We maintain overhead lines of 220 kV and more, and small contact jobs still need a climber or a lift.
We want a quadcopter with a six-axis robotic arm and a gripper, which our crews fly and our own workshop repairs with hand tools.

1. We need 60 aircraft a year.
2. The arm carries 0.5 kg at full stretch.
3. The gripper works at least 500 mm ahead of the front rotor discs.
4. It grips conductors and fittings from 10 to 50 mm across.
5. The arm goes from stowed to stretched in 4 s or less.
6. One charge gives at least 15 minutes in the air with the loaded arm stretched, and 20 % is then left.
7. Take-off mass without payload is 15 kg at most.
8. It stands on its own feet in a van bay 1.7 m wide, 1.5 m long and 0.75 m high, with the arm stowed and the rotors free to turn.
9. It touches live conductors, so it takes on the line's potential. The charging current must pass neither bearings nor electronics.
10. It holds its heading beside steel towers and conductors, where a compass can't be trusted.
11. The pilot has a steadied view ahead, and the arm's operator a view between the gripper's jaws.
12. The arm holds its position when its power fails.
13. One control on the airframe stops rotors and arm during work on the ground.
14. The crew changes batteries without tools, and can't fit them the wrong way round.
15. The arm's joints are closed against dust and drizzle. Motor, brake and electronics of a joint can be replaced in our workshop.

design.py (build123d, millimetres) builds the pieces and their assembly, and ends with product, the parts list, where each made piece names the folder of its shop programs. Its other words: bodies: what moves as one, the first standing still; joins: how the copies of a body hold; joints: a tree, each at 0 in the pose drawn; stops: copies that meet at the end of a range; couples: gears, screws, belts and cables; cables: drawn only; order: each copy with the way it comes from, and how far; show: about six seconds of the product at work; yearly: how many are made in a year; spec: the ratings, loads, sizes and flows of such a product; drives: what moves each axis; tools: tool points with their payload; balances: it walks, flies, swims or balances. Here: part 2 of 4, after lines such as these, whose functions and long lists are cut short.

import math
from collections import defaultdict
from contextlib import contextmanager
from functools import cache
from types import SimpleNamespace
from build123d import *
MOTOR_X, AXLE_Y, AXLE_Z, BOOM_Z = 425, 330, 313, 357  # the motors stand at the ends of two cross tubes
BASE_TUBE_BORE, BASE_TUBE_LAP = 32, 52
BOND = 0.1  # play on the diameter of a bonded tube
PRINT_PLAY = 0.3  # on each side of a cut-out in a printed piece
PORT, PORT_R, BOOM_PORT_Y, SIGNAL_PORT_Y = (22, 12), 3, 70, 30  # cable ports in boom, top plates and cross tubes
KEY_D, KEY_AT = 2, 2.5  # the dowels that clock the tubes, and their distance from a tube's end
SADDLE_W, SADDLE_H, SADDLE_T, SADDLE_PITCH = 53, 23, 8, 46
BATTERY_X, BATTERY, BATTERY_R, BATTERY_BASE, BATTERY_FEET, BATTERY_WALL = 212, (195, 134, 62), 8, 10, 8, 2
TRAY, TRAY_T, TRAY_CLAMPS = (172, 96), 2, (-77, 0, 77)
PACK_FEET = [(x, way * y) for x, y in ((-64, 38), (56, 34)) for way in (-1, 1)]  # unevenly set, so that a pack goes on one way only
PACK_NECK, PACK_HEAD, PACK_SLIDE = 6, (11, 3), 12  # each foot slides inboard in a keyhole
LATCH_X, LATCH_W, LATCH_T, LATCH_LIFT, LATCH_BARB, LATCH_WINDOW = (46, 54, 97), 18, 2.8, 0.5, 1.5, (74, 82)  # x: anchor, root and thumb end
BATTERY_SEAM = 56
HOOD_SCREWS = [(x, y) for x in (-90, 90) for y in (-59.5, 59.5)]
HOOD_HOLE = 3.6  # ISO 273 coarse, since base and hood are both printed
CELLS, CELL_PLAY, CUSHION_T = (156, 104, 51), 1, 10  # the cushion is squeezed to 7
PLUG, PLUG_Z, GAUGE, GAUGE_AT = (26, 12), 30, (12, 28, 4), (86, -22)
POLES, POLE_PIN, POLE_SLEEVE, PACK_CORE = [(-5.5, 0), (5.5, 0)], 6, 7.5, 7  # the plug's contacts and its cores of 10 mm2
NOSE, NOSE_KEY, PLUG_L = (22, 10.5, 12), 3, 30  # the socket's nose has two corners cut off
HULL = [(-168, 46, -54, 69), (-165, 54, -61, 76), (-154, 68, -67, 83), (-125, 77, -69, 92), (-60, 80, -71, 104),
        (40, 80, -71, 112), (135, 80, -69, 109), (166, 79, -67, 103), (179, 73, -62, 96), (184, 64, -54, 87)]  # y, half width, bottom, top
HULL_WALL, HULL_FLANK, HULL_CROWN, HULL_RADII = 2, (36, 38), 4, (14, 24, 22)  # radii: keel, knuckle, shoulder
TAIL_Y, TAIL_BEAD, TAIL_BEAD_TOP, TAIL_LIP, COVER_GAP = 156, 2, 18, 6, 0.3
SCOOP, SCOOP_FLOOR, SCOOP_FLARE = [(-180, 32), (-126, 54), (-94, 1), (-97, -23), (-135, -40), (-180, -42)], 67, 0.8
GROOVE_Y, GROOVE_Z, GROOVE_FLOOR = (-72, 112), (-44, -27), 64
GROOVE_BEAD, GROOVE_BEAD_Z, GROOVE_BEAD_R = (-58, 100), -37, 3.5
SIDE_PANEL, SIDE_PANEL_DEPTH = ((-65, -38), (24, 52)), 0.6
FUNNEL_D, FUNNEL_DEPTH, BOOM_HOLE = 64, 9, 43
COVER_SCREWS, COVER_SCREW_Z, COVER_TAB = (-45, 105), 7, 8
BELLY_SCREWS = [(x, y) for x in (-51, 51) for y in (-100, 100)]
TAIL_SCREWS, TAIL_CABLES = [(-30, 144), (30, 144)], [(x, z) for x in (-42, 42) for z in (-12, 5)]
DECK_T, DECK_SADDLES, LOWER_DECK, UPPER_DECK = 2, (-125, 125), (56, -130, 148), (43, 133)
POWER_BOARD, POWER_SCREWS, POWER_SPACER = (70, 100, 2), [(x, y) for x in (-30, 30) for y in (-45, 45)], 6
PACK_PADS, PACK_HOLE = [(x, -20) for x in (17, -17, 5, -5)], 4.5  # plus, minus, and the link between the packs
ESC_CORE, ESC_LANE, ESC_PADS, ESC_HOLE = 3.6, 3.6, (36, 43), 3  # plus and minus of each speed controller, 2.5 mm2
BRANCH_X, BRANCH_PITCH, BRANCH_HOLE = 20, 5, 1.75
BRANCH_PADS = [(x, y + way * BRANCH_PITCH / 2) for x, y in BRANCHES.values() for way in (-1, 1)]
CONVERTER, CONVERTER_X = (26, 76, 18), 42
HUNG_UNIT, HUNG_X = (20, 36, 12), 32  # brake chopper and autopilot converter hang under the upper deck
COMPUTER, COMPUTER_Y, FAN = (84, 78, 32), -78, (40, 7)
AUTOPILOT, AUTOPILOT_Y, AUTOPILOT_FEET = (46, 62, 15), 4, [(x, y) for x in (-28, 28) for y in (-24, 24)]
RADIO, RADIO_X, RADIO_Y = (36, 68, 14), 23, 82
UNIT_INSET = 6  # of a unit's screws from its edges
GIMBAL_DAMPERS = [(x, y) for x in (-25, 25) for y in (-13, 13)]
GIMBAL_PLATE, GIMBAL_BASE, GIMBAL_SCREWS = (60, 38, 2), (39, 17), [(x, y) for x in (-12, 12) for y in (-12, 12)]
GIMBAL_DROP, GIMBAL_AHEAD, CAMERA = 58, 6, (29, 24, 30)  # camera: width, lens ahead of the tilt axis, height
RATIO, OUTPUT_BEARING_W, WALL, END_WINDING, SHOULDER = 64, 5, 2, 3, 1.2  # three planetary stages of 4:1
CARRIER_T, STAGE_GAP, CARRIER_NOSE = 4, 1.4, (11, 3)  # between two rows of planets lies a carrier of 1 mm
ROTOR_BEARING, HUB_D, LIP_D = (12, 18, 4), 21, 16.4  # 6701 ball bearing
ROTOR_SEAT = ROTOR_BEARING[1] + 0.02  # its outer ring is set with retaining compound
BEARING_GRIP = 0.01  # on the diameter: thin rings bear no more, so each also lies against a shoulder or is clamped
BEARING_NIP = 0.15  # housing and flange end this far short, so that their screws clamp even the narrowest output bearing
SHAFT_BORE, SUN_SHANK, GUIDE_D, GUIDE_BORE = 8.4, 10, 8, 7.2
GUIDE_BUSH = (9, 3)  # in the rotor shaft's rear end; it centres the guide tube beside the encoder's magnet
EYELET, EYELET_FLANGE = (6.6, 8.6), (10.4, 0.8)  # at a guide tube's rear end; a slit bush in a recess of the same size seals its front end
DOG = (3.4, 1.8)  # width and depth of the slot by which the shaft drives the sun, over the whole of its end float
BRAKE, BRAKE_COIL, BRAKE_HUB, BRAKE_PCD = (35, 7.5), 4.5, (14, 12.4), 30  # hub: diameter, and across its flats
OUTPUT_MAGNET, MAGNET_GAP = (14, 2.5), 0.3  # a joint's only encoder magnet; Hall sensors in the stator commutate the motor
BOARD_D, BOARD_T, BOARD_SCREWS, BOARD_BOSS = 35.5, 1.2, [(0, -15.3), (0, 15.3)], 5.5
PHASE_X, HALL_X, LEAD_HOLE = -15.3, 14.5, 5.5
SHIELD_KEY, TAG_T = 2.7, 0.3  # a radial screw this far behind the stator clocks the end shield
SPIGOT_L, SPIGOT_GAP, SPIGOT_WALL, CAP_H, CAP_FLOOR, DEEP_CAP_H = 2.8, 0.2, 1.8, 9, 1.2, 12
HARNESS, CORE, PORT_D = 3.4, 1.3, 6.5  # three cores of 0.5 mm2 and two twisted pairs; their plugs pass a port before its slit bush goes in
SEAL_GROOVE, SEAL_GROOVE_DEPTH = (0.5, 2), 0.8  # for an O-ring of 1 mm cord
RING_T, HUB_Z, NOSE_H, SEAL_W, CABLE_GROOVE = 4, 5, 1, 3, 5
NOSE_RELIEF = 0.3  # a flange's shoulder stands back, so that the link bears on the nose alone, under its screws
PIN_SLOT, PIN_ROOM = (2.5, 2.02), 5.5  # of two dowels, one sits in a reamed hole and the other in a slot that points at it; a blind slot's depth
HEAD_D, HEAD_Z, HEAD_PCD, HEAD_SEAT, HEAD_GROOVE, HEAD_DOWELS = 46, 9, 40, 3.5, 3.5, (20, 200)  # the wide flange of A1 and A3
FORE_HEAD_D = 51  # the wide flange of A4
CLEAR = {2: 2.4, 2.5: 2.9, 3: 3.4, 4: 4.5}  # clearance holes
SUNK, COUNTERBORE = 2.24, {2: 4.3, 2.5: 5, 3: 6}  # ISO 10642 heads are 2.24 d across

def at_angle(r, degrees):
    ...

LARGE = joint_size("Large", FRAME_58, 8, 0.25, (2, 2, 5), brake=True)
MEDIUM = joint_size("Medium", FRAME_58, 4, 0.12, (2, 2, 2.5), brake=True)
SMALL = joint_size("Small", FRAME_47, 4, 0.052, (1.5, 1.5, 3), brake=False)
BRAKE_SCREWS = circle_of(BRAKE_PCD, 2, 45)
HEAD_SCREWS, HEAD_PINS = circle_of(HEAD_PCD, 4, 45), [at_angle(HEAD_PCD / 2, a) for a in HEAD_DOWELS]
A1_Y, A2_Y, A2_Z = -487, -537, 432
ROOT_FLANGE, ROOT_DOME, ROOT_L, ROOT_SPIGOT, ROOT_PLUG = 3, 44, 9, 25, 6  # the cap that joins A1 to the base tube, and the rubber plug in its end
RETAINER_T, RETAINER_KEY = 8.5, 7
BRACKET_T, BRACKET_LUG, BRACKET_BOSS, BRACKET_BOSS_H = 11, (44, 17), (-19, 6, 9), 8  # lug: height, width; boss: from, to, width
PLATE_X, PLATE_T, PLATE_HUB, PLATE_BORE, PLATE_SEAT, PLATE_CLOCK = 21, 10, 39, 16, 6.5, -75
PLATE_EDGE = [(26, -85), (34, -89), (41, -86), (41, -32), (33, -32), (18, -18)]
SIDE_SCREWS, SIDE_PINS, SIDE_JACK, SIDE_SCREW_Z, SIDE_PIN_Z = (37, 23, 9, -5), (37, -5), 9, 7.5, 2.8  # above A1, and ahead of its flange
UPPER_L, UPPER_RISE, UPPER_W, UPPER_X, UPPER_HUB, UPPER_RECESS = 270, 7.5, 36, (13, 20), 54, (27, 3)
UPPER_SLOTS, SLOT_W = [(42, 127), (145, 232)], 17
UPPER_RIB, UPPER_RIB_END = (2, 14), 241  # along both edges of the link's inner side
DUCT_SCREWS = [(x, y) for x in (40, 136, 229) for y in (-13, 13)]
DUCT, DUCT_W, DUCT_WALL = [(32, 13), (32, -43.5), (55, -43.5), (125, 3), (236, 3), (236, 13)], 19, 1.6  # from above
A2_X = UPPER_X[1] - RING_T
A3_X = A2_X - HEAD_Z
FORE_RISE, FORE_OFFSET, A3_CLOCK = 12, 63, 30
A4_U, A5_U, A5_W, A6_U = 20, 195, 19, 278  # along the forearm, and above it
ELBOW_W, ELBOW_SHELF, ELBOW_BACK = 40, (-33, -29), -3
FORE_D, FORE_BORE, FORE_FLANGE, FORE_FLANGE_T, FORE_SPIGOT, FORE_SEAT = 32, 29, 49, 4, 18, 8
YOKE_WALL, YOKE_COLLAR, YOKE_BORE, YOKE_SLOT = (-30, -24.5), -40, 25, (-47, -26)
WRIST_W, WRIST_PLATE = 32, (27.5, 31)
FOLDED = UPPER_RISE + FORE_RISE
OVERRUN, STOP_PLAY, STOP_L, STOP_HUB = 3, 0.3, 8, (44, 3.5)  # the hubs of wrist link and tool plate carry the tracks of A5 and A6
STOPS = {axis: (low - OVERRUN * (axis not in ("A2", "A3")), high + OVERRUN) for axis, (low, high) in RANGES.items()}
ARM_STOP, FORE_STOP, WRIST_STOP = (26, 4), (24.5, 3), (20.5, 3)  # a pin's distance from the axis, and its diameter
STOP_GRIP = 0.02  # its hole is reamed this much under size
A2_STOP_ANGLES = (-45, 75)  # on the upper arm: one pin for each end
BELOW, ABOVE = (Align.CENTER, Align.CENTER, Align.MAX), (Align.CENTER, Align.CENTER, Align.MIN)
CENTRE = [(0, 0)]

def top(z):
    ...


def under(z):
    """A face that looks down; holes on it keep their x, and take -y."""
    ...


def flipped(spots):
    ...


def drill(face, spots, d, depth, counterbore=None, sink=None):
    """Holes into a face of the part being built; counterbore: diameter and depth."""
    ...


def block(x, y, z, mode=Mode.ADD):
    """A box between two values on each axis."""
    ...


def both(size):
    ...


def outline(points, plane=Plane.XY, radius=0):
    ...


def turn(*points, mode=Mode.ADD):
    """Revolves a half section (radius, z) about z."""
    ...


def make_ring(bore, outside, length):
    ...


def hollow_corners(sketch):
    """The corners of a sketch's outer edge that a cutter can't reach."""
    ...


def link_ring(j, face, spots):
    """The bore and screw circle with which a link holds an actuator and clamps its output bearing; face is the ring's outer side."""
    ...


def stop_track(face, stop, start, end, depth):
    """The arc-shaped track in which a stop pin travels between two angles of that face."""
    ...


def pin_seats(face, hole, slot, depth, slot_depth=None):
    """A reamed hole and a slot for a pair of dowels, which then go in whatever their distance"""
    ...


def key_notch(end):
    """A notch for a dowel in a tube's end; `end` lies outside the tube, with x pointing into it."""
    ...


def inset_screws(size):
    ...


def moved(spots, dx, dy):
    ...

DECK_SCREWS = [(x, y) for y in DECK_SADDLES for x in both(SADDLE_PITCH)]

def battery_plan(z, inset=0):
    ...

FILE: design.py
def make_battery_base():
    with BuildPart() as base:
        extrude(battery_plan(0), amount=BATTERY_BASE - COVER_GAP)
        fillet(base.edges().group_by(Axis.Z)[0], 2)
        extrude(battery_plan(BATTERY_WALL, BATTERY_WALL), amount=BATTERY_BASE, mode=Mode.SUBTRACT)
        with BuildSketch(top(BATTERY_WALL)):  # a rim round the cells, and the screws' bosses
            RectangleRounded(CELLS[0] + 2 * (CELL_PLAY + BATTERY_WALL), CELLS[1] + 2 * (CELL_PLAY + BATTERY_WALL), BATTERY_WALL)
            Rectangle(CELLS[0] + 2 * CELL_PLAY, CELLS[1] + 2 * CELL_PLAY, mode=Mode.SUBTRACT)
        extrude(amount=12)
        with Locations(top(BATTERY_WALL)), Locations(*HOOD_SCREWS):
            Cylinder(5, BATTERY_BASE - BATTERY_WALL, align=ABOVE)
        neck = BATTERY_FEET + TRAY_T + PRINT_PLAY
        with Locations(*PACK_FEET):
            Cylinder(6, BATTERY_FEET, align=BELOW)
            Cylinder(PACK_NECK / 2, neck, align=BELOW)
            with Locations((0, 0, -neck)):
                Cone(PACK_HEAD[0] / 2 - 1, PACK_HEAD[0] / 2, PACK_HEAD[1], align=BELOW)
        (anchor, root, end), low, catch = LATCH_X, LATCH_LIFT - BATTERY_FEET, LATCH_WINDOW[1] - PRINT_PLAY
        latch = [(anchor, 0), (anchor, low), (LATCH_WINDOW[0], low), (catch - 1, -BATTERY_FEET - LATCH_BARB), (catch, -BATTERY_FEET - LATCH_BARB), (catch, low),
                 (end, low, 1), (end, low + LATCH_T), (root, low + LATCH_T, 2), (root, 0)]
        extrude(outline(latch, Plane.XZ), amount=LATCH_W / 2, both=True)  # it snaps into the tray; a finger lifts its end
        drill(under(0), HOOD_SCREWS, HOOD_HOLE, BATTERY_BASE, (COUNTERBORE[3] + 0.5, 4))
    return base.part


def make_battery_hood():
    with BuildPart() as hood:
        extrude(battery_plan(BATTERY_BASE), amount=BATTERY[2] - BATTERY_BASE)
        fillet(hood.edges().group_by(Axis.Z)[-1], 2)
        extrude(battery_plan(0, BATTERY_WALL), amount=BATTERY[2] - BATTERY_WALL, mode=Mode.SUBTRACT)
        with Locations(top(BATTERY_BASE)), Locations(*HOOD_SCREWS):
            Cylinder(6, 14, align=ABOVE)
        drill(under(BATTERY_BASE), HOOD_SCREWS, 4, 8)
        for y in (-BATTERY_SEAM, BATTERY_SEAM):
            block((BATTERY[0] / 2 - 0.5, BATTERY[0] / 2), (y - 0.5, y + 0.5), (BATTERY_BASE, BATTERY[2]), Mode.SUBTRACT)
        block((-BATTERY[0] / 2, 4 - BATTERY[0] / 2), both(PLUG[0] + 2 * PRINT_PLAY), (PLUG_Z - PLUG[1] / 2 - PRINT_PLAY, PLUG_Z + PLUG[1] / 2 + PRINT_PLAY), Mode.SUBTRACT)
        with Locations((*GAUGE_AT, BATTERY[2])):
            Box(GAUGE[0] - 4 + 2 * PRINT_PLAY, GAUGE[1] - 4 + 2 * PRINT_PLAY, 2 * BATTERY_WALL, mode=Mode.SUBTRACT)
    return hood.part


def make_cells():
    with BuildPart() as pack:  # six pouch cells, shrink-wrapped with their protection board
        Box(*CELLS, align=ABOVE)
        chamfer(pack.edges().filter_by(Axis.Z), 3)
        for k in range(1, 6):
            with BuildSketch(top(k * CELLS[2] / 6 - 0.3)):
                Rectangle(CELLS[0], CELLS[1])
                Rectangle(CELLS[0], CELLS[1] - 2, mode=Mode.SUBTRACT)
            extrude(amount=0.6, mode=Mode.SUBTRACT)
        block((-CELLS[0] / 2 - 5, -CELLS[0] / 2), both(80), (16, 44))
    return pack.part


def make_cushion():
    with BuildPart() as cushion:
        with BuildSketch():
            RectangleRounded(CELLS[0] - 20, CELLS[1] - 20, 6)
        extrude(amount=CUSHION_T)
    return cushion.part


def plug_nose(z):
    x, y = NOSE[0] / 2, NOSE[1] / 2
    return outline([(-x, -y), (x, -y, NOSE_KEY), (x, y, NOSE_KEY), (-x, y)], top(z))


def make_battery_socket():
    with BuildPart() as socket:  # z = 0 is the wall's outside; the pack's live contacts lie sunk in a bore each
        Box(PLUG[0] + 6, PLUG[1] + 6, 2, align=ABOVE)
        Box(*PLUG, 10, align=BELOW)
        extrude(plug_nose(0), amount=NOSE[2], dir=(0, 0, 1))
        drill(top(NOSE[2]), POLES, POLE_PIN + 0.2, 3, sink=POLE_PIN + 1)
        drill(top(NOSE[2] - 3), POLES, POLE_SLEEVE, 2 * NOSE[2])
    return socket.part


def make_socket_contact():
    with BuildPart() as sleeve:
        turn((0, -11), (POLE_SLEEVE / 2, -11), (POLE_SLEEVE / 2, NOSE[2] - 3), (POLE_PIN / 2, NOSE[2] - 3, 0.3), (POLE_PIN / 2, 0), (0, 0))
    return sleeve.part


def make_plug_contact():
    with BuildPart() as pin:
        turn((0, 3), (POLE_PIN / 2, 3, 0.8), (POLE_PIN / 2, NOSE[2]), (POLE_SLEEVE / 2, NOSE[2]), (POLE_SLEEVE / 2, PLUG_L - 8), (0, PLUG_L - 8))
    return pin.part


def make_battery_plug():
    with BuildPart() as plug:  # its shroud hides the pins
        block(both(NOSE[0] + 4), both(NOSE[1] + 4), (2, PLUG_L))
        chamfer(plug.edges().group_by(Axis.Z)[-1], 2)
        extrude(plug_nose(0), amount=NOSE[2], dir=(0, 0, 1), mode=Mode.SUBTRACT)
        drill(top(PLUG_L - 8), POLES, POLE_SLEEVE, PLUG_L)
        drill(top(PLUG_L), POLES, PACK_CORE, 8)  # the cores are moulded in here
    return plug.part


def make_charge_gauge():
    with BuildPart() as gauge:
        Box(*GAUGE, align=ABOVE)
        fillet(gauge.edges().filter_by(Axis.Z), 3)
        Box(GAUGE[0] - 4, GAUGE[1] - 4, 6, align=BELOW)
    return gauge.part


# ================================================================ cover: the origin lies on the boom's axis
def hull_rows(rows, count=26):
    """Rows at even steps, on curves that pass through the given ones and never overshoot them."""
    steps = [math.hypot(b[0] - a[0], max(abs(v - u) for u, v in zip(a[1:], b[1:]))) ** 0.7 for a, b in zip(rows, rows[1:])]
    rates = [[(v - u) / h for u, v in zip(a, b)] for a, b, h in zip(rows, rows[1:], steps)]
    slopes = [rates[0], *([2 * p * q / (p + q) if p * q > 0 else 0 for p, q in zip(a, b)] for a, b in zip(rates, rates[1:])), rates[-1]]
    for i in range(count):
        s, k = i * sum(steps) / (count - 1), 0
        while k < len(steps) - 1 and s > steps[k]:
            s, k = s - steps[k], k + 1
        t, h = s / steps[k], steps[k]
        yield [(1 + 2 * t) * (1 - t) ** 2 * a + t * (1 - t) ** 2 * h * p + t * t * (3 - 2 * t) * b + t * t * (t - 1) * h * q for a, b, p, q in zip(rows[k], rows[k + 1], slopes[k], slopes[k + 1])]


def hull_section(y, half, low, high, inset=0):
    """A crowned roof, upright sides, slanted flanks and a flat keel, with round corners."""
    half, low, high = half - inset, low + inset, high - inset
    flank = [v * half / 80 for v in HULL_FLANK]
    right = [(half - flank[0], low, HULL_RADII[0] - inset), (half, low + flank[1], HULL_RADII[1] - inset), (half, high - HULL_CROWN, HULL_RADII[2] - inset)]
    points = [*right, (0, high, 200), *((-x, z, r) for x, z, r in reversed(right))]
    arcs = []
    for k, (x, z, r) in enumerate(points):
        at = Vector(x, y, z)
        a, b = ((Vector(p[0], y, p[1]) - at).normalized() for p in (points[k - 1], points[(k + 1) % len(points)]))
        angle = math.acos(a.dot(b)) / 2
        arcs.append((at + a * (r / math.tan(angle)), at + (a + b).normalized() * (r / math.sin(angle) - r), at + b * (r / math.tan(angle))))
    return Wire([edge for arc, after in zip(arcs, arcs[1:] + arcs[:1]) for edge in (Edge.make_three_point_arc(*arc), Edge.make_line(arc[2], after[0]))])


@cache
def hull(inset=0):
    """The cover's outer body, or the room inside a wall of that thickness, with its scoops, grooves and the funnel round the boom."""
    ends = {0: 1, 1: 0.7, 2: 0.3, len(HULL) - 2: -0.7, len(HULL) - 1: -1}
    rows = [(y + inset * ends.get(k, 0), *rest) for k, (y, *rest) in enumerate(HULL)]
    with BuildPart() as body:
        add(Solid.make_loft([hull_section(*row, inset) for row in hull_rows(rows)]))
        for way in (-1, 1):
            rims = []
            for rise in (0, 20):
                with BuildSketch(Plane.YZ.offset(way * (SCOOP_FLOOR - inset + rise))) as scoop:
                    add(outline(SCOOP, radius=7))
                    offset(amount=0.5 + 0.5 * inset + SCOOP_FLARE * rise)
                rims.append(scoop.sketch.faces()[0])
            loft(rims, ruled=True, mode=Mode.SUBTRACT)
            with BuildSketch(Plane.YZ.offset(way * (GROOVE_FLOOR - inset))) as groove:
                with Locations((sum(GROOVE_Y) / 2, sum(GROOVE_Z) / 2)):
                    RectangleRounded(GROOVE_Y[1] - GROOVE_Y[0] + 2 * inset, GROOVE_Z[1] - GROOVE_Z[0] + 2 * inset, 3 + inset)
            extrude(groove.sketch, amount=30, dir=(way, 0, 0), mode=Mode.SUBTRACT)
        with Locations(Plane.XZ.offset(1 - HULL[0][0])):
            Cone(BOOM_HOLE / 2 + 1 + inset, FUNNEL_D / 2 + 1.6 * inset + 1, FUNNEL_DEPTH + inset + 1, align=BELOW, mode=Mode.SUBTRACT)
    return body.part


@cache
def shell():
    with BuildPart() as skin:
        add(hull())
        add(hull(HULL_WALL), mode=Mode.SUBTRACT)
        drill(Plane.XZ.offset(200), CENTRE, BOOM_HOLE, 400)  # the gap round the boom lets cooling air in
    return skin.part


HULL_SIDE = max(row[1] for row in HULL)
DECK_Z = -SADDLE_H - DECK_T


def side_face(way, x):
    return Plane((way * x, 0, 0), (0, 1, 0), (way, 0, 0))


def make_cover():
    with BuildPart() as cover:
        add(shell())
        block(both(200), (-200, TAIL_Y - COVER_GAP), (COVER_GAP, 150), Mode.INTERSECT)
        for way in (-1, 1):
            drill(side_face(way, HULL_SIDE + 1), [(y, way * COVER_SCREW_Z) for y in COVER_SCREWS], CLEAR[3], 2 * HULL_WALL)
            (front, back), (low, high) = SIDE_PANEL
            panel = outline([(front, low), (back, low), (back, high), (front, high)], Plane.YZ.offset(way * (HULL_SIDE - SIDE_PANEL_DEPTH)), 3)
            extrude(panel, amount=HULL_WALL, dir=(way, 0, 0), mode=Mode.SUBTRACT)
    return cover.part


def make_belly():
    with BuildPart() as pillars:
        with Locations(top(DECK_Z)), Locations(*BELLY_SCREWS):
            Cylinder(5, 50, align=BELOW)
        add(hull(HULL_WALL / 2), mode=Mode.INTERSECT)
    with BuildPart() as belly:
        add(shell())
        block(both(200), (-200, TAIL_Y - COVER_GAP), (-150, 0), Mode.INTERSECT)
        add(pillars.part)
        drill(top(DECK_Z), BELLY_SCREWS, 4, 8)
        inner = HULL_SIDE - HULL_WALL - 0.05
        for way in (-1, 1):
            for y in COVER_SCREWS:  # tabs for the cover's screws
                block((way * (inner - COVER_TAB), way * inner), (y - 6, y + 6), (-10, COVER_SCREW_Z + 5))
                block((way * (inner - 1), way * (inner + 1)), (y - 6, y + 6), (-10, 0))
            drill(side_face(way, inner), [(y, way * COVER_SCREW_Z) for y in COVER_SCREWS], 4, COVER_TAB)
            block((way * (GROOVE_FLOOR + 1), way * (GROOVE_FLOOR + 9)), (GROOVE_Y[1] - 3, GROOVE_Y[1] + 4), (GROOVE_Z[1] - 9, GROOVE_Z[1] - 1), Mode.SUBTRACT)  # air outlet
            with BuildSketch(Plane.XZ.offset(-GROOVE_BEAD[0])) as bead:  # along the groove's floor
                with Locations((way * GROOVE_FLOOR, GROOVE_BEAD_Z)):
                    Circle(GROOVE_BEAD_R)
                    with Locations((-way * (GROOVE_BEAD_R + 1), 0)):
                        Rectangle(2 * GROOVE_BEAD_R, 3 * GROOVE_BEAD_R, mode=Mode.SUBTRACT)
            extrude(bead.sketch, amount=GROOVE_BEAD[1] - GROOVE_BEAD[0], dir=(0, 1, 0))
    return belly.part


TAIL_FACE = Plane((0, HULL[-1][0], 0), (-1, 0, 0), (0, 1, 0))


def make_tail():
    rows = list(hull_rows(HULL, 400))
    row = min(rows, key=lambda r: abs(r[0] - TAIL_Y))[1:]
    band = lambda outer, inner: Face(hull_section(TAIL_Y, *row, outer), [hull_section(TAIL_Y, *row, inner)])
    with BuildPart() as bead:
        extrude(band(-TAIL_BEAD, HULL_WALL + 1), amount=4, dir=(0, 1, 0))
        split(bisect_by=top(TAIL_BEAD_TOP), keep=Keep.BOTTOM)
    with BuildPart() as tail:
        add(shell())
        block(both(200), (TAIL_Y + 1, 200), both(300), Mode.INTERSECT)
        extrude(band(0.3, 2 * HULL_WALL + 0.5), amount=5, dir=(0, 1, 0))
        add(bead.part)
        extrude(band(HULL_WALL + 0.6, 2 * HULL_WALL + 0.5), amount=TAIL_LIP, dir=(0, -1, 0))  # the lip under cover and belly
        for x, y in TAIL_SCREWS:
            block((x - 5, x + 5), (y - 5, HULL[-1][0] - 1), (DECK_Z - 9, DECK_Z))
        drill(top(DECK_Z), TAIL_SCREWS, 4, 7.5)
        drill(TAIL_FACE, TAIL_CABLES, 12, HULL_WALL)
    return tail.part


# ================================================================ avionics
CONVERTER_SCREWS = [(0, y * (CONVERTER[1] / 2 - UNIT_INSET)) for y in (-1, 1)]
ESC_HOLES = [(x * ESC_LANE, end * y) for x in (-1, 1) for end in (-1, 1) for y in ESC_PADS]
RADIO_SCREWS = [(0, y * (RADIO[1] / 2 - UNIT_INSET)) for y in (-1, 1)]
HUNG_SCREWS = [(0, y * (HUNG_UNIT[1] / 2 - UNIT_INSET)) for y in (-1, 1)]


def make_lower_deck():
    half, front, back = LOWER_DECK
    with BuildPart() as deck:
        with BuildSketch():
            with Locations((0, (front + back) / 2)):
                RectangleRounded(2 * half, back - front, 8)
            with Locations((0, -BOOM_PORT_Y - 15), (0, BOOM_PORT_Y + 15)):
                RectangleRounded(84, 62, 8, mode=Mode.SUBTRACT)
            RectangleRounded(48, 78, 8, mode=Mode.SUBTRACT)
        extrude(amount=DECK_T)
        converters = moved(CONVERTER_SCREWS, -CONVERTER_X, 0) + moved(CONVERTER_SCREWS, CONVERTER_X, 0)
        drill(top(DECK_T), DECK_SCREWS + BELLY_SCREWS + TAIL_SCREWS + POWER_SCREWS + converters, CLEAR[3], DECK_T)
    return deck.part


def make_upper_deck():
    with BuildPart() as deck:
        with BuildSketch():
            RectangleRounded(2 * UPPER_DECK[0], 2 * UPPER_DECK[1], 6)
            with Locations((0, COMPUTER_Y)):
                RectangleRounded(56, 60, 8, mode=Mode.SUBTRACT)
            with Locations((0, AUTOPILOT_Y + 10)):
                RectangleRounded(36, 70, 8, mode=Mode.SUBTRACT)
            with Locations((0, RADIO_Y)):
                RectangleRounded(64, 40, 8, mode=Mode.SUBTRACT)
        extrude(amount=DECK_T)
        radios = moved(RADIO_SCREWS, -RADIO_X, RADIO_Y) + moved(RADIO_SCREWS, RADIO_X, RADIO_Y)
        hung = moved(HUNG_SCREWS, -HUNG_X, AUTOPILOT_Y) + moved(HUNG_SCREWS, HUNG_X, AUTOPILOT_Y)
        drill(top(DECK_T), DECK_SCREWS + moved(inset_screws(COMPUTER), 0, COMPUTER_Y) + moved(AUTOPILOT_FEET, 0, AUTOPILOT_Y) + radios + hung, CLEAR[3], DECK_T)
    return deck.part


def make_power_board():
    with BuildPart() as board:
        with BuildSketch():
            RectangleRounded(*POWER_BOARD[:2], 4)
        extrude(amount=POWER_BOARD[2])
        for spots, d in ((POWER_SCREWS, 3.2), (PACK_PADS, PACK_HOLE), (ESC_HOLES, ESC_HOLE), (BRANCH_PADS, BRANCH_HOLE)):
            drill(top(POWER_BOARD[2]), spots, d, POWER_BOARD[2])
    return board.part


def make_module(size, screws, fins=0):
    """A cased electronic unit that is screwed down from below."""
    with BuildPart() as unit:
        Box(*size, align=ABOVE)
        fillet(unit.edges().filter_by(Axis.Z), 2)
        if fins:
            with Locations(top(size[2])), GridLocations(size[0] / (fins + 1), 1, fins, 1):
                Box(0.6 * size[0] / (fins + 1), size[1], 0.45 * size[2], align=BELOW, mode=Mode.SUBTRACT)
        with Locations((0, -size[1] / 2, 5), (0, size[1] / 2, 5)):
            Box(0.5 * size[0], 4, 5, mode=Mode.SUBTRACT)  # sockets
        drill(under(0), screws, 3, 6)
    return unit.part


def make_computer():
    with BuildPart() as unit:
        add(make_module(COMPUTER, inset_screws(COMPUTER), 12))
        with BuildSketch(top(COMPUTER[2])):  # the fan on its heat sink
            RectangleRounded(FAN[0], FAN[0], 3)
            Circle(FAN[0] / 2 - 1, mode=Mode.SUBTRACT)
            Circle(FAN[0] / 4)
        extrude(amount=FAN[1])
    return unit.part


def make_autopilot():
    with BuildPart() as unit:
        add(make_module(AUTOPILOT, [(0, 0)]))
        with BuildSketch():
            RectangleRounded(2 * AUTOPILOT_FEET[-1][0] + 10, 2 * AUTOPILOT_FEET[-1][1] + 10, 4)
        extrude(amount=2)
        drill(top(2), AUTOPILOT_FEET, CLEAR[3], 2)
    return unit.part


# ================================================================ gimbal camera: the origin is where pan and roll axes meet
def make_gimbal_plate():
    with BuildPart() as plate:
        with BuildSketch():
            RectangleRounded(*GIMBAL_PLATE[:2], 5)
            Circle(6, mode=Mode.SUBTRACT)
        extrude(amount=GIMBAL_PLATE[2])
        drill(top(GIMBAL_PLATE[2]), GIMBAL_DAMPERS + GIMBAL_SCREWS, CLEAR[3], GIMBAL_PLATE[2])
    return plate.part


def make_gimbal_base():
    half, low = GIMBAL_BASE[0] / 2, GIMBAL_DROP - GIMBAL_BASE[1]
    with BuildPart() as base:
        extrude(outline([(-half, -half, 3), (half, -half, 3), (half, half, 3), (-half, half, 3)], top(low)), amount=GIMBAL_BASE[1], dir=(0, 0, 1))
        turn((0, low), (13, low), (13, low - 6), (11, low - 8), (3, low - 8), (3, low - 14), (0, low - 14))
        block((half - 1.5, half), (-8, 4), (low + 9, low + 12), Mode.SUBTRACT)  # card slot
        block((-6, 4), (-half, 2 - half), (low, low + 5), Mode.SUBTRACT)
        drill(top(GIMBAL_DROP), GIMBAL_SCREWS, 3, 6)
    return base.part


def make_gimbal_pan_arm():
    low = GIMBAL_DROP - GIMBAL_BASE[1] - 8.1
    with BuildPart() as arm:
        turn((0, low - 8.5), (10.5, low - 8.5), (10.5, low), (3.03, low), (3.03, low - 6.1), (0, low - 6.1))
        extrude(outline([(8, low - 8.5), (8, low - 4), (20, low - 6), (32, 8), (32, -4), (27, -4), (27, 8), (18, low - 10)], Plane.YZ), amount=6, both=True)
        with Locations(Plane.XZ.offset(-20.1)):
            Cylinder(10, 12, align=BELOW)  # roll motor
        drill(Plane.XZ.offset(-20.1), CENTRE, 6.06, 6)
    return arm.part


def make_gimbal_roll_arm():
    side = CAMERA[0] / 2 + 0.1
    with BuildPart() as arm:
        extrude(outline([(8, 16), (8, 20), (-side - 7, 20, 6), (-side - 7, -GIMBAL_AHEAD), (-side - 2, -GIMBAL_AHEAD), (-side - 2, 16, 3)]), amount=6, both=True)
        with Locations(Plane.XZ.offset(-16)):
            Cylinder(10, 4, align=BELOW)
            Cylinder(3, 10, align=BELOW)
        with Locations(Plane.YZ.offset(-side)), Locations((-GIMBAL_AHEAD, 0)):
            Cylinder(10, 7, align=BELOW)  # tilt motor
            Cylinder(3, 6, align=ABOVE)
    return arm.part


def make_camera():
    w, ahead, h = CAMERA
    with BuildPart() as camera:  # the origin lies on the tilt axis
        with BuildSketch(Plane.XZ.offset(ahead)):
            RectangleRounded(w, h, 6)
        extrude(amount=-ahead - h / 2)
        chamfer(camera.edges().group_by(Axis.Y)[0], 1.5)
        chamfer(camera.edges().group_by(Axis.Y)[-1], 4)
        drill(Plane.XZ.offset(ahead), CENTRE, 10, 3, sink=15)
        drill(Plane.XZ.offset(ahead), CENTRE, 20, 0.6)
        drill(side_face(1, w / 2), CENTRE, 8, 2, (17, 0.8))
        drill(side_face(-1, w / 2), CENTRE, 6.06, 6)
    return camera.part


# ================================================================ actuators inside
def shield_key(j):
    return Plane((-j.od / 2, 0, j.z_back - SHIELD_KEY), (0, 1, 0), (-1, 0, 0))


def joint_housing(j):
    r, seat, bearing = j.od / 2, (j.seat - BEARING_GRIP) / 2, j.z_gear - 1 - ROTOR_BEARING[2]
    with BuildPart() as housing:
        turn((seat, -BEARING_NIP, 0.3), (r, -BEARING_NIP, 0.3), (r, j.z_end, 0.3), (j.stator / 2, j.z_end, 0.3), (j.stator / 2, j.z_stack), (j.stator / 2 - SHOULDER, j.z_stack),
             (j.stator / 2 - SHOULDER, j.z_wall), (HUB_D / 2, j.z_wall), (HUB_D / 2, bearing), (ROTOR_SEAT / 2, bearing, 0.3), (ROTOR_SEAT / 2, j.z_gear - 1),
             (LIP_D / 2, j.z_gear - 1), (LIP_D / 2, j.z_gear), (seat, j.z_gear))
        drill(top(0), j.ring_screws, j.screw, 8.5)
        drill(top(j.z_gear), j.gear_pins, 2.05, WALL)
        drill(under(j.z_end), j.cap_screws, j.cap_screw, 8)
        drill(shield_key(j), CENTRE, 2, r - j.stator / 2 + 0.5, sink=SUNK * 2 + 2 * j.key_sunk)
    return housing.part


def make_large_housing():
    return joint_housing(LARGE)


def make_medium_housing():
    return joint_housing(MEDIUM)


def make_small_housing():
    return joint_housing(SMALL)


def rotor_shaft(j):
    journal, seat, land = (ROTOR_BEARING[0] + BEARING_GRIP) / 2, (j.rotor_bore - 0.03) / 2, BRAKE_HUB[0] / 2
    shoulder, bush = j.z_rear + ROTOR_BEARING[2], j.z_tail + GUIDE_BUSH[1]
    with BuildPart() as shaft:
        turn((SUN_SHANK / 2, j.z_gear, 0.3), (journal, j.z_gear, 0.3), (journal, j.z_stack + 1), (land, j.z_stack + 1), (land, j.z_stack + 0.6), (seat + 1, j.z_stack + 0.6),
             (seat + 1, j.z_stack), (seat, j.z_stack), (seat, j.z_back, 0.3), (land, j.z_back), (land, shoulder), (journal, shoulder), (journal, j.z_tail, 0.3),
             (GUIDE_BUSH[0] / 2, j.z_tail, 0.3), (GUIDE_BUSH[0] / 2, bush), (SHAFT_BORE / 2, bush), (SHAFT_BORE / 2, j.z_gear - 7), (SUN_SHANK / 2, j.z_gear - 7))
        block(both(HUB_D), both(DOG[0]), (j.z_gear - DOG[1], j.z_gear), Mode.SUBTRACT)
        if j.brake:  # two flats drive its disc
            for way in (-1, 1):
                block(both(HUB_D), (way * BRAKE_HUB[1] / 2, way * HUB_D), (shoulder, j.z_back - 0.5), Mode.SUBTRACT)
    return shaft.part


def make_large_shaft():
    return rotor_shaft(LARGE)


def make_medium_shaft():
    return rotor_shaft(MEDIUM)


def make_small_shaft():
    return rotor_shaft(SMALL)


def end_shield(j):
    """Carries the rear rotor bearing, the brake and the driver board; z = 0 lies on the stator's rim."""
    r, web, back, rear, board = j.stator / 2 - 0.04, *(z - j.z_back for z in (j.z_web, j.z_shield, j.z_rear, j.z_board))
    hub = rear + ROTOR_BEARING[2]
    with BuildPart() as shield:
        turn((j.stator / 2 - SHOULDER, 0), (r, 0, 0.3), (r, back), (LIP_D / 2, back), (LIP_D / 2, rear), (ROTOR_SEAT / 2, rear), (ROTOR_SEAT / 2, hub, 0.3),
             (HUB_D / 2, hub), (HUB_D / 2, web), (j.stator / 2 - SHOULDER, web))
        with Locations(top(back)), Locations(*BOARD_SCREWS):
            Cylinder(BOARD_BOSS / 2, back - board, align=BELOW)
        drill(top(web), BOARD_SCREWS, 2, web - board)
        drill(top(web), j.lead_holes, LEAD_HOLE, web - back)
        with BuildSketch(Plane((-r, 0, -SHIELD_KEY), (0, 0, 1), (-1, 0, 0))):  # the radial screw finds this slot whatever the length of the stator's stack
            SlotOverall(*PIN_SLOT)
        extrude(amount=-2 * SHOULDER, mode=Mode.SUBTRACT)
        if j.brake:
            drill(under(back), flipped(BRAKE_SCREWS), CLEAR[2], web - back, sink=SUNK * 2)
    return shield.part


def make_large_shield():
    return end_shield(LARGE)


def make_small_shield():
    return end_shield(SMALL)


def make_brake_body():
    with BuildPart() as brake:  # z = 0 lies on the shield; coil, springs, armature and outer plate are one piece
        r, high, bore = BRAKE[0] / 2, BRAKE[1], HUB_D / 2 + 0.05
        turn((bore, 0, 0.3), (r, 0), (r, high), (9, high), (9, high - 1), (r - 2.5, high - 1), (r - 2.5, BRAKE_COIL), (bore, BRAKE_COIL))
        drill(under(0), flipped(BRAKE_SCREWS), 2, BRAKE_COIL - 1)
    return brake.part


def make_brake_disc():
    with BuildPart() as disc:
        with BuildSketch(top(BRAKE_COIL + 0.05)):
            Circle(BRAKE[0] / 2 - 3)
            with BuildSketch(mode=Mode.SUBTRACT):
                Circle(BRAKE_HUB[0] / 2 + 0.03)
                Rectangle(HUB_D, BRAKE_HUB[1] + 0.06, mode=Mode.INTERSECT)
        extrude(amount=BRAKE[1] - BRAKE_COIL - 1.1)
    return disc.part


def cap_spigot(j):
    """The half section of a cap's spigot with its O-ring groove, from the inside out; z = 0 is the housing's rear face."""
    r, root, (low, high) = j.stator / 2 - 0.02, j.stator / 2 - SEAL_GROOVE_DEPTH, SEAL_GROOVE
    return [(j.stator / 2 - SPIGOT_WALL, SPIGOT_L), (r, SPIGOT_L, 0.3), (r, high), (root, high), (root, low), (r, low), (r, 0)]


def joint_cap(j, height, seat):
    with BuildPart() as cap:
        turn(*cap_spigot(j), (j.od / 2, 0, 0.3), (j.od / 2, -height, 1.5), (0, -height), (0, CAP_FLOOR - height), (j.stator / 2 - SPIGOT_WALL, CAP_FLOOR - height))
        drill(under(-height), j.cap_screws, CLEAR[j.cap_screw] - 0.2, height, (COUNTERBORE[j.cap_screw] + 0.2, height - seat))
        drill(Plane.YZ.offset(j.od / 2), [(0, j.z_port - j.z_end)], PORT_D, 8)
    return cap.part


CAP_SEAT, DEEP_CAP_SEAT = CAP_H - 2.7, DEEP_CAP_H - 2.7


def make_shoulder_cap():
    return joint_cap(LARGE, DEEP_CAP_H, DEEP_CAP_SEAT)


def make_elbow_cap():
    return joint_cap(MEDIUM, CAP_H, CAP_SEAT)


def make_small_cap():
    return joint_cap(SMALL, CAP_H, CAP_SEAT)


ROOT_KEY = Plane((-BASE_TUBE_BORE / 2, 0, -ROOT_L - KEY_AT), (0, 1, 0), (-1, 0, 0))


def make_root_cap():
    j, spigot = LARGE, (BASE_TUBE_BORE - BOND) / 2
    with BuildPart() as cap:
        turn(*cap_spigot(j), (j.od / 2, 0, 0.3), (j.od / 2, -ROOT_FLANGE, 0.3), (ROOT_DOME / 2, -ROOT_FLANGE), (ROOT_DOME / 2, -ROOT_L, 2), (spigot, -ROOT_L), (spigot, -ROOT_L - ROOT_SPIGOT, 0.8),
             (spigot - 2, -ROOT_L - ROOT_SPIGOT), (spigot - 2, WALL - ROOT_L), (ROOT_DOME / 2 - 3, WALL - ROOT_L), (ROOT_DOME / 2 - 3, 0), (j.stator / 2 - SPIGOT_WALL, 0))
        drill(under(-ROOT_FLANGE), j.cap_screws, CLEAR[j.cap_screw] - 0.2, ROOT_FLANGE)
        drill(ROOT_KEY, CENTRE, KEY_D, 3)
    return cap.part


def make_root_plug():
    with BuildPart() as plug:  # drawn as fitted and without its slit
        Cylinder((BASE_TUBE_BORE - BOND) / 2 - 2 + 0.04, ROOT_PLUG, align=ABOVE)
        drill(top(ROOT_PLUG), flipped([at_angle(*ROOT_ENTRY[:2])]), HARNESS, ROOT_PLUG)
    return plug.part


def flange_journal(j):
    r = (j.bearing + BEARING_GRIP) / 2
    foot = BEARING_NIP - OUTPUT_BEARING_W
    return [(j.flange_bore / 2, foot), (r, foot, 0.3), (r, 0), (j.neck / 2, 0)]


def output_flange(j):
    with BuildPart() as flange:
        turn(*flange_journal(j), (j.neck / 2, HUB_Z - NOSE_RELIEF, 0.5),
             (j.nose / 2 - 0.015, HUB_Z - NOSE_RELIEF), (j.nose / 2 - 0.015, HUB_Z + NOSE_H, 0.3), (j.flange_bore / 2, HUB_Z + NOSE_H, 0.8))
        drill(top(HUB_Z + NOSE_H), j.out_screws, CLEAR[j.screw], 12)
        drill(top(HUB_Z + NOSE_H), [j.dowel], 2, 12)
        if j is SMALL:  # its bore is too narrow for the harness to turn in
            block((0, j.neck), both(CABLE_GROOVE), (SEAL_W, HUB_Z + NOSE_H), Mode.SUBTRACT)
    return flange.part


def make_large_flange():
    return output_flange(LARGE)


def make_small_flange():
    return output_flange(SMALL)


def headed_flange(j, head):
    """A flange with a head over the link's ring, so that the next link is screwed on from outside."""
    turn(*flange_journal(j), (j.neck / 2, RING_T + 0.5), (head / 2, RING_T + 0.5), (head / 2, HEAD_Z, 0.3), (j.flange_bore / 2, HEAD_Z))
    drill(top(HEAD_Z), j.out_screws, CLEAR[j.screw], 14, (COUNTERBORE[j.screw], HEAD_Z - HEAD_SEAT))
    drill(top(HEAD_Z), [j.dowel], 2, 14)
    drill(top(HEAD_Z), HEAD_SCREWS, j.screw, HEAD_Z - RING_T - 0.5)
    drill(top(HEAD_Z), HEAD_PINS, 2, HEAD_Z - RING_T - 0.5)


def make_wide_flange():
    with BuildPart() as flange:
        headed_flange(LARGE, HEAD_D)
        block((0, HEAD_D), both(CABLE_GROOVE), (HEAD_Z - HEAD_GROOVE, HEAD_Z), Mode.SUBTRACT)
    return flange.part

def make_forearm_flange():
    with BuildPart() as flange:
        headed_flange(SMALL, FORE_HEAD_D)
        stop_track(top(HEAD_Z), FORE_STOP, *(180 + a for a in STOPS["A4"]), HEAD_Z - RING_T)
    return flange.part


CARRIER_TOP = -OUTPUT_BEARING_W
GUIDE_TOP = CARRIER_TOP + 1
GUIDE_MOUTH = CARRIER_TOP + CARRIER_NOSE[1] - BOARD_T


def guide_length(j):
    return GUIDE_TOP - j.z_board - MAGNET_GAP


def make_large_guide_tube():
    return make_ring(GUIDE_BORE, GUIDE_D, guide_length(LARGE))


def make_medium_guide_tube():
    return make_ring(GUIDE_BORE, GUIDE_D, guide_length(MEDIUM))


def make_small_guide_tube():
    return make_ring(GUIDE_BORE, GUIDE_D, guide_length(SMALL))


def make_driver_board():
    with BuildPart() as board:
        Cylinder(BOARD_D / 2, BOARD_T, align=ABOVE)
        drill(top(BOARD_T), CENTRE, EYELET[1] + BOND, BOARD_T)
        drill(top(BOARD_T), BOARD_SCREWS, 2.2, BOARD_T)
    return board.part


def make_stator(j):
    with BuildPart() as stator:
        turn((j.stator_bore / 2, j.z_stack), (j.stator / 2 - 0.02, j.z_stack), (j.stator / 2 - 0.02, j.z_back), (j.stator_bore / 2, j.z_back))
        with BuildSketch(top(j.z_back)):
            add(coil_slots(j))
        extrude(amount=j.stack, mode=Mode.SUBTRACT)
    return stator.part


def coil_slots(j):
    with BuildSketch() as slots:
        with PolarLocations((j.stator + j.stator_bore) / 4 - 0.6, 12):
            Rectangle(4, 3)
    return slots.sketch


def make_windings(j):
    inner, outer = j.stator_bore / 2 + 0.6, j.stator / 2 - 1.7
    with BuildPart() as windings:
        turn((inner, j.z_stack), (outer, j.z_stack), (outer, j.z_stack + END_WINDING, 1), (inner, j.z_stack + END_WINDING, 1))
        turn((inner, j.z_back), (outer, j.z_back), (outer, j.z_back - END_WINDING, 1), (inner, j.z_back - END_WINDING, 1))
        with BuildSketch(top(j.z_back)):
            add(coil_slots(j))
        extrude(amount=j.stack)
    return windings.part


def make_magnet_rotor(j):
    with BuildPart() as rotor:
        turn((j.rotor_bore / 2, j.z_stack), (j.stator_bore / 2 - 0.5, j.z_stack), (j.stator_bore / 2 - 0.5, j.z_back), (j.rotor_bore / 2, j.z_back))
        with Locations(top(j.z_back)), PolarLocations(j.stator_bore / 2 - 0.5, 14):
            Box(3, 0.8, j.stack, align=ABOVE, mode=Mode.SUBTRACT)  # between the magnets
    return rotor.part


def make_gear_ring(j):
    inner, outer = 1.5 * j.sun, j.seat / 2 - 0.02
    with BuildPart() as ring:  # the planetary set is drawn at its pitch circles, without teeth
        turn((inner, CARRIER_TOP), (outer, CARRIER_TOP), (outer, j.z_gear, 0.3), (j.bearing / 2 - 1, j.z_gear), (j.bearing / 2 - 1, j.z_gear + 0.8), (inner, j.z_gear + 0.8))
        with Locations(top(j.z_gear)), Locations(*j.gear_pins):
            Cylinder(1, WALL, align=BELOW)
    return ring.part


def make_planet_carrier(j):
    """Three stages in one ring: each carrier bears the next stage's sun, and the last is the output."""
    rim, bore, plate, z = j.bearing / 2 + 2.2, SHAFT_BORE / 2, CARRIER_TOP - CARRIER_T, j.z_gear + 1
    (nose, rise), seat, mouth = CARRIER_NOSE, GUIDE_D / 2 + 0.02, GUIDE_MOUTH
    with BuildPart() as carrier:  # the planets and the two inner carriers are drawn fast to the output carrier
        turn((seat, plate), (rim, plate), (rim, CARRIER_TOP), (nose / 2, CARRIER_TOP), (nose / 2, CARRIER_TOP + rise), (EYELET[1] / 2, CARRIER_TOP + rise),
             (EYELET[1] / 2, mouth), (GUIDE_BORE / 2, mouth), (GUIDE_BORE / 2, GUIDE_TOP), (seat, GUIDE_TOP))
        with Locations(top(z)), PolarLocations(j.sun, j.planets):
            Cylinder(2, plate - z, align=ABOVE)
        for stage, row in enumerate(j.rows):
            with Locations(top(z)), PolarLocations(j.sun, j.planets):
                Cylinder(j.sun / 2 - 0.15, row, align=ABOVE)
            if stage:
                turn((bore, z - 1.2), (rim - 1, z - 1.2), (rim - 1, z - 0.2), (j.sun / 2, z - 0.2), (j.sun / 2, z + row), (bore, z + row))
            z += row + STAGE_GAP
        drill(top(CARRIER_TOP), j.out_screws, j.screw, CARRIER_T)
        drill(top(CARRIER_TOP), [j.dowel], 2, 2.5)
    return carrier.part


def make_sun(j):
    collar, shank, end = ROTOR_BEARING[0] / 2 - 0.1, (SUN_SHANK - 0.03) / 2, j.z_gear + 1 + j.rows[0]
    with BuildPart() as sun:
        turn((0, end), (j.sun / 2, end, 0.3), (j.sun / 2, j.z_gear + 0.8), (collar, j.z_gear + 0.8), (collar, j.z_gear), (shank, j.z_gear), (shank, j.z_gear - 6, 0.3), (0, j.z_gear - 6))
        block(both(2 * collar - 0.6), both(DOG[0] - 0.04), (j.z_gear - DOG[1] + 0.1, j.z_gear))
        drill(top(end), CENTRE, SHAFT_BORE, end - j.z_gear + 6)
    return sun.part


def make_race(bore, outside, width, outer):
    p, c, h = (bore + outside) / 4, width / 2, (outside - bore) / 9
    with BuildPart() as ring:  # a bearing's rollers or balls are drawn as a ridge on its inner ring
        if outer:
            turn((p + 0.25, 0), (outside / 2, 0, 0.15), (outside / 2, width, 0.15), (p + 0.25, width), (p + 0.25, c + h), (p + 0.25 + h, c), (p + 0.25, c - h))
        else:
            turn((bore / 2, 0, 0.15), (p - 0.25, 0), (p - 0.25, c - h), (p + 0.2, c - h), (p + 0.2 + h, c), (p + 0.2, c + h), (p - 0.25, c + h), (p - 0.25, width), (bore / 2, width, 0.15))
    return ring.part


def make_lip_seal(j):
    with BuildPart() as seal:  # the lip is drawn as it lies on the flange
        turn((j.ring_bore / 2 + 0.04, 0), (j.ring_bore / 2 + 0.04, SEAL_W), (j.neck / 2 + 0.6, SEAL_W), (j.neck / 2, 0.8), (j.neck / 2 + 0.5, 0.5), (j.neck / 2 + 1.2, SEAL_W - 0.8), (j.ring_bore / 2 - 0.8, SEAL_W - 0.8), (j.ring_bore / 2 - 0.8, 0))
    return seal.part


# ================================================================ links
def make_bearing_retainer():
    j = LARGE
    with BuildPart() as retainer:
        turn((j.ring_bore / 2, 0), (j.od / 2 + 1.5, 0, 1), (j.od / 2 + 1.5, RETAINER_T, 0.5), (HEAD_D / 2 + 1, RETAINER_T), (HEAD_D / 2 + 1, RING_T), (j.ring_bore / 2, RING_T, 0.3))
        drill(top(RETAINER_T), j.ring_screws, RETAINER_KEY, RETAINER_T - RING_T)
        drill(top(RING_T), j.ring_screws, CLEAR[3], RING_T, sink=SUNK * 3)
        stop_track(top(RETAINER_T), ARM_STOP, *STOPS["A1"], RETAINER_T - RING_T)
    return retainer.part


def make_shoulder_bracket():
    """z = 0 lies on the flange of A1, x points up, and the shoulder plate lies against -y."""
    r, (high, wide), (low, up, boss) = LARGE.od / 2, BRACKET_LUG, BRACKET_BOSS
    tangent = at_angle(r, math.degrees(math.atan2(wide - PLATE_X, high) + math.acos(r / math.hypot(high, wide - PLATE_X))))
    with BuildPart() as bracket:
        with BuildSketch():
            Circle(r)
            add(outline([(0, -PLATE_X), (high, -PLATE_X), (high, wide - PLATE_X), tangent, (0, 0)]))
            split(bisect_by=Plane.XZ.offset(PLATE_X), keep=Keep.BOTTOM)
        extrude(amount=BRACKET_T)
        block((low, up), (-PLATE_X, boss - PLATE_X + 8), (BRACKET_T, BRACKET_T + BRACKET_BOSS_H))
        drill(top(BRACKET_T + BRACKET_BOSS_H), HEAD_SCREWS, CLEAR[3], 20, (COUNTERBORE[3], BRACKET_BOSS_H + 3))
        drill(top(BRACKET_T), CENTRE, PORT_D, BRACKET_T)
        drill(under(0), [(ARM_STOP[0], 0)], ARM_STOP[1] - STOP_GRIP, STOP_L / 2 + 1)
        pin_seats(under(0), *flipped(HEAD_PINS), 6, PIN_ROOM)
        side = Plane.XZ.offset(PLATE_X)
        drill(side, [(x, SIDE_SCREW_Z) for x in SIDE_SCREWS], 2.5, 8.5)
        drill(side, [(x, SIDE_PIN_Z) for x in SIDE_PINS], 2, 6)
    return bracket.part


PLATE_SCREWS = [(A1_Y - HEAD_Z - SIDE_SCREW_Z - A2_Y, BOOM_Z + z - A2_Z) for z in SIDE_SCREWS]
*PLATE_PINS, PLATE_JACK = [(A1_Y - HEAD_Z - SIDE_PIN_Z - A2_Y, BOOM_Z + z - A2_Z) for z in (*SIDE_PINS, SIDE_JACK)]


def make_shoulder_plate():
    """The origin lies on A2, on the plate's inner face; x points aft and y up."""
    j, r = LARGE, PLATE_HUB / 2
    foot = PLATE_EDGE[0]
    tangent = at_angle(r, math.degrees(math.atan2(foot[1], foot[0]) - math.acos(r / math.hypot(*foot))))
    with BuildPart() as plate:
        with BuildSketch() as shape:
            Circle(r)
            add(outline([tangent, *PLATE_EDGE, at_angle(r - 1, -20), (0, 0)]))
            fillet(hollow_corners(shape.sketch_local), 5.5)
        extrude(amount=PLATE_T)
        drill(under(0), CENTRE, j.nose, NOSE_H, sink=j.nose + 0.6)
        drill(top(PLATE_T), CENTRE, PLATE_BORE, PLATE_T, sink=PLATE_BORE + 1)
        clocked = top(PLATE_T).rotated((0, 0, PLATE_CLOCK))
        drill(clocked, j.out_screws, CLEAR[3], PLATE_T, (COUNTERBORE[3], PLATE_T - PLATE_SEAT))
        drill(Plane((0, 0, 0), (*at_angle(1, PLATE_CLOCK), 0), (0, 0, -1)), [j.dowel], 2, 6)
        drill(top(PLATE_T), PLATE_SCREWS, CLEAR[2.5], PLATE_T, (COUNTERBORE[2.5], 3))
        pin_seats(under(0), *flipped(PLATE_PINS), PLATE_T, PIN_ROOM)
        drill(top(PLATE_T), PLATE_PINS[1:], 2, PLATE_T)
        drill(under(0), flipped([PLATE_JACK]), 2, PLATE_T, (CLEAR[2] - 0.2, PIN_ROOM))  # tapped M2: a screw in it lifts the plate off its dowels
        with BuildSketch(Plane.XY.rotated((0, 0, PLATE_CLOCK))):  # cable groove
            with Locations((28, 0)):
                SlotCenterToCenter(56, CABLE_GROOVE)
        extrude(amount=CABLE_GROOVE, mode=Mode.SUBTRACT)
        stop_track(top(STOP_L / 2 - 0.5), ARM_STOP, *(pin + UPPER_RISE + a for pin, a in zip(A2_STOP_ANGLES, STOPS["A2"])), STOP_L / 2)
    return plate.part


def make_upper_arm():
    """The origin lies on A2, x runs to A3, and z is measured from the aircraft's middle plane."""
    j, (inner, outer) = LARGE, UPPER_X
    with BuildPart() as link:
        with BuildSketch(top(inner)) as shape:
            Circle(j.ring_d / 2)
            Rectangle(UPPER_L, UPPER_W, align=(Align.MIN, Align.CENTER))
            with Locations((UPPER_L, 0)):
                Circle(UPPER_HUB / 2)
            fillet(hollow_corners(shape.sketch_local), 6.5)
            for a, b in UPPER_SLOTS:
                with Locations(((a + b) / 2, 0)):
                    RectangleRounded(b - a, SLOT_W, 3.5, mode=Mode.SUBTRACT)
        extrude(amount=outer - inner)
        (thick, high), edge = UPPER_RIB, UPPER_W / 2
        for way in (-1, 1):
            block((j.od / 2 - 6, UPPER_RIB_END), (way * (edge - thick), way * edge), (inner - high, inner))
        drill(under(inner - high), CENTRE, j.od + 0.6, A2_X - inner + high)
        drill(under(inner), [(UPPER_L, 0)], HEAD_D + 2, A2_X - inner)
        low, high = (90 - FOLDED - a for a in reversed(STOPS["A3"]))
        stop_track(Plane((UPPER_L, 0, A2_X)), ARM_STOP, low, high, A2_X - inner)
        drill(top(outer), [at_angle(ARM_STOP[0], a) for a in A2_STOP_ANGLES], ARM_STOP[1] - STOP_GRIP, RING_T)
        block((UPPER_SLOTS[1][1] - 1, UPPER_L), both(CABLE_GROOVE), (inner, A2_X), Mode.SUBTRACT)
        link_ring(j, top(outer), j.ring_screws)
        far = Plane((UPPER_L, 0, outer), (-1, 0, 0), (0, 0, 1))
        drill(far, CENTRE, *UPPER_RECESS)
        drill(far, HEAD_SCREWS, CLEAR[3], RING_T, sink=SUNK * 3)
        pin_seats(far, *HEAD_PINS, RING_T)
        drill(top(outer), DUCT_SCREWS, 2.5, outer - inner)
    return link.part


def make_cable_duct():
    """Closes the slotted link from behind."""
    face = UPPER_X[0]
    with BuildPart() as duct:
        block((DUCT[0][0] + 2, DUCT[-1][0]), both(UPPER_W - 2 * (UPPER_RIB[0] + PRINT_PLAY)), (face - 2, face))
        extrude(outline(DUCT, Plane.XZ), amount=DUCT_W / 2, both=True)
        with BuildSketch(Plane.XZ):
            add(outline([(DUCT[0][0], face + 5), *DUCT[1:-1], (DUCT[-1][0], face + 5)]))
            offset(amount=-DUCT_WALL, kind=Kind.INTERSECTION)
        extrude(amount=DUCT_W / 2 - DUCT_WALL, both=True, mode=Mode.SUBTRACT)
        drill(Plane.YZ.offset(DUCT[0][0] + DUCT_WALL), [(0, A2_X + LARGE.z_port)], PORT_D + 2, DUCT_WALL)
        block((DUCT[-1][0] - DUCT_WALL, DUCT[-1][0]), both(CABLE_GROOVE), (face - 2.5, face), Mode.SUBTRACT)
        drill(top(face), DUCT_SCREWS, CLEAR[2.5], 2)
    return duct.part


ELBOW_RING = Plane((0, A3_X, -FORE_OFFSET), (-math.sin(math.radians(A3_CLOCK)), 0, math.cos(math.radians(A3_CLOCK))), (0, 1, 0))


def make_elbow_bracket():
    """The origin lies on A4, square above A3; x runs along the forearm and y along A3."""
    (low, high), front = ELBOW_SHELF, A4_U + RING_T
    with BuildPart() as bracket:
        with BuildSketch(Plane.XZ.offset(-A3_X)) as cheek:
            with Locations((0, -FORE_OFFSET)):
                Circle(MEDIUM.ring_d / 2)
            add(outline([(ELBOW_BACK, high), (ELBOW_BACK, low - 8), (front, low - 16), (front, high)]))
            fillet(hollow_corners(cheek.sketch_local), 3.5)
        extrude(amount=-RING_T)
        with BuildSketch(Plane.XZ) as shelf:
            add(outline([(ELBOW_BACK, low), (front, low), (front, high + 8), (A4_U, high + 8), (A4_U, high), (ELBOW_BACK, high)]))
            fillet(hollow_corners(shelf.sketch_local), 5.2)
        extrude(amount=ELBOW_W / 2, both=True)
        with BuildSketch(Plane.YZ.offset(A4_U)) as upright:
            Circle(SMALL.ring_d / 2)
            Rectangle(ELBOW_W, -high, align=(Align.CENTER, Align.MAX))
            fillet(hollow_corners(upright.sketch_local), 6.5)
        extrude(amount=RING_T)
        link_ring(MEDIUM, ELBOW_RING.offset(RING_T), MEDIUM.ring_screws)
        link_ring(SMALL, Plane.YZ.offset(front), SMALL.ring_screws)
        drill(ELBOW_RING.offset(RING_T), [at_angle(ARM_STOP[0], A3_CLOCK)], ARM_STOP[1] - STOP_GRIP, RING_T)
        drill(Plane.YZ.offset(front), [(0, -FORE_STOP[0])], FORE_STOP[1] - STOP_GRIP, RING_T + 1)
    return bracket.part


FORE_KEY = Plane((FORE_BORE / 2, 0, HEAD_Z + FORE_FLANGE_T + KEY_AT), (0, 1, 0), (1, 0, 0))
YOKE_KEY = Plane((YOKE_COLLAR - KEY_AT, 0, FORE_BORE / 2))


def make_forearm_root():
    spigot, face = (FORE_BORE - BOND) / 2, HEAD_Z + FORE_FLANGE_T
    with BuildPart() as root:
        turn((YOKE_BORE / 2, HEAD_Z, 0.3), (FORE_FLANGE / 2, HEAD_Z, 0.3), (FORE_FLANGE / 2, face, 0.5), (spigot, face), (spigot, face + FORE_SPIGOT, 0.6), (YOKE_BORE / 2, face + FORE_SPIGOT))
        drill(top(face), HEAD_SCREWS, CLEAR[SMALL.screw], FORE_FLANGE_T)
        pin_seats(top(face), *HEAD_PINS, FORE_FLANGE_T)
        drill(FORE_KEY, CENTRE, KEY_D, 3)
    return root.part


FORE_TUBE = (A4_U + HEAD_Z + FORE_FLANGE_T, A5_U + YOKE_COLLAR)


def make_forearm_tube():
    length = FORE_TUBE[1] - FORE_TUBE[0]
    with BuildPart() as tube:
        add(make_ring(FORE_BORE, FORE_D, length))
        for z, way in ((0, 1), (length, -1)):
            key_notch(Plane((FORE_D / 2, 0, z), (0, 0, way), (1, 0, 0)))
    return tube.part


def make_wrist_yoke():
    """The origin lies where A5 crosses the forearm's axis; x runs along the forearm and z along A5."""
    j, end = SMALL, YOKE_COLLAR - FORE_SPIGOT
    with BuildPart() as yoke:
        with BuildSketch(top(A5_W)) as ring:
            Circle(j.ring_d / 2)
            Rectangle(-YOKE_WALL[0], FORE_D, align=(Align.MAX, Align.CENTER))
            fillet(hollow_corners(ring.sketch_local), 6.5)
        extrude(amount=RING_T)
        with BuildSketch(Plane.YZ.offset(YOKE_WALL[0])):
            Circle(FORE_D / 2)
            Rectangle(FORE_D, A5_W, align=(Align.CENTER, Align.MIN))
        extrude(amount=YOKE_WALL[1] - YOKE_WALL[0])
        with Locations(Plane.YZ.offset(YOKE_WALL[0])):
            Cylinder(FORE_D / 2, YOKE_WALL[0] - YOKE_COLLAR, align=BELOW)
            Cylinder((FORE_BORE - BOND) / 2, YOKE_WALL[0] - end, align=BELOW)
        chamfer(yoke.edges().group_by(Axis.X)[0], 0.6)
        drill(side_face(-1, -end), CENTRE, YOKE_BORE, YOKE_WALL[0] + 2 - end)
        drill(YOKE_KEY, CENTRE, KEY_D, 3)
        link_ring(j, top(A5_W + RING_T), j.ring_screws)
        drill(top(A5_W + RING_T), [(-WRIST_STOP[0], 0)], WRIST_STOP[1] - STOP_GRIP, RING_T)
        with BuildSketch(top(-8)):  # the harness leaves the tube here
            with Locations((sum(YOKE_SLOT) / 2 + 3, 0)):
                SlotOverall(YOKE_SLOT[1] - YOKE_SLOT[0] + 6, CABLE_GROOVE)
        extrude(amount=-FORE_D, mode=Mode.SUBTRACT)
    return yoke.part


def make_wrist_link():
    """In the coordinates of the wrist yoke."""
    j, (low, high), back, hub = SMALL, WRIST_PLATE, A6_U - A5_U, A5_W + HUB_Z
    with BuildPart() as link:
        with BuildSketch(top(low)):
            Circle(WRIST_W / 2)
            Rectangle(back, WRIST_W, align=(Align.MIN, Align.CENTER))
        extrude(amount=high - low)
        with Locations(top(hub)):
            Cylinder(STOP_HUB[0] / 2, low - hub, align=ABOVE)
        stop_track(top(low), WRIST_STOP, *(180 + a for a in STOPS["A5"]), low - hub)
        with BuildSketch(Plane.YZ.offset(back)) as ring:
            Circle(j.ring_d / 2)
            Rectangle(WRIST_W, high, align=(Align.CENTER, Align.MIN))
            fillet(hollow_corners(ring.sketch_local), 6.5)
        extrude(amount=RING_T)
        link_ring(j, Plane.YZ.offset(back + RING_T), j.ring_screws)
        drill(Plane.YZ.offset(back + RING_T), [(-WRIST_STOP[0], 0)], WRIST_STOP[1] - STOP_GRIP, RING_T)
        drill(under(hub), CENTRE, j.nose, NOSE_H, sink=j.nose + 0.6)
        drill(top(high), j.out_screws, CLEAR[j.screw], high - hub, (COUNTERBORE[j.screw], high - A5_W - FORE_SEAT))
        drill(top(high), [j.dowel], 2, high - hub)
        with BuildSketch(top(hub)):  # cable groove
            with Locations((18, 0)):
                SlotCenterToCenter(36, CABLE_GROOVE)
        extrude(amount=low + 1 - hub, mode=Mode.SUBTRACT)
    return link.part
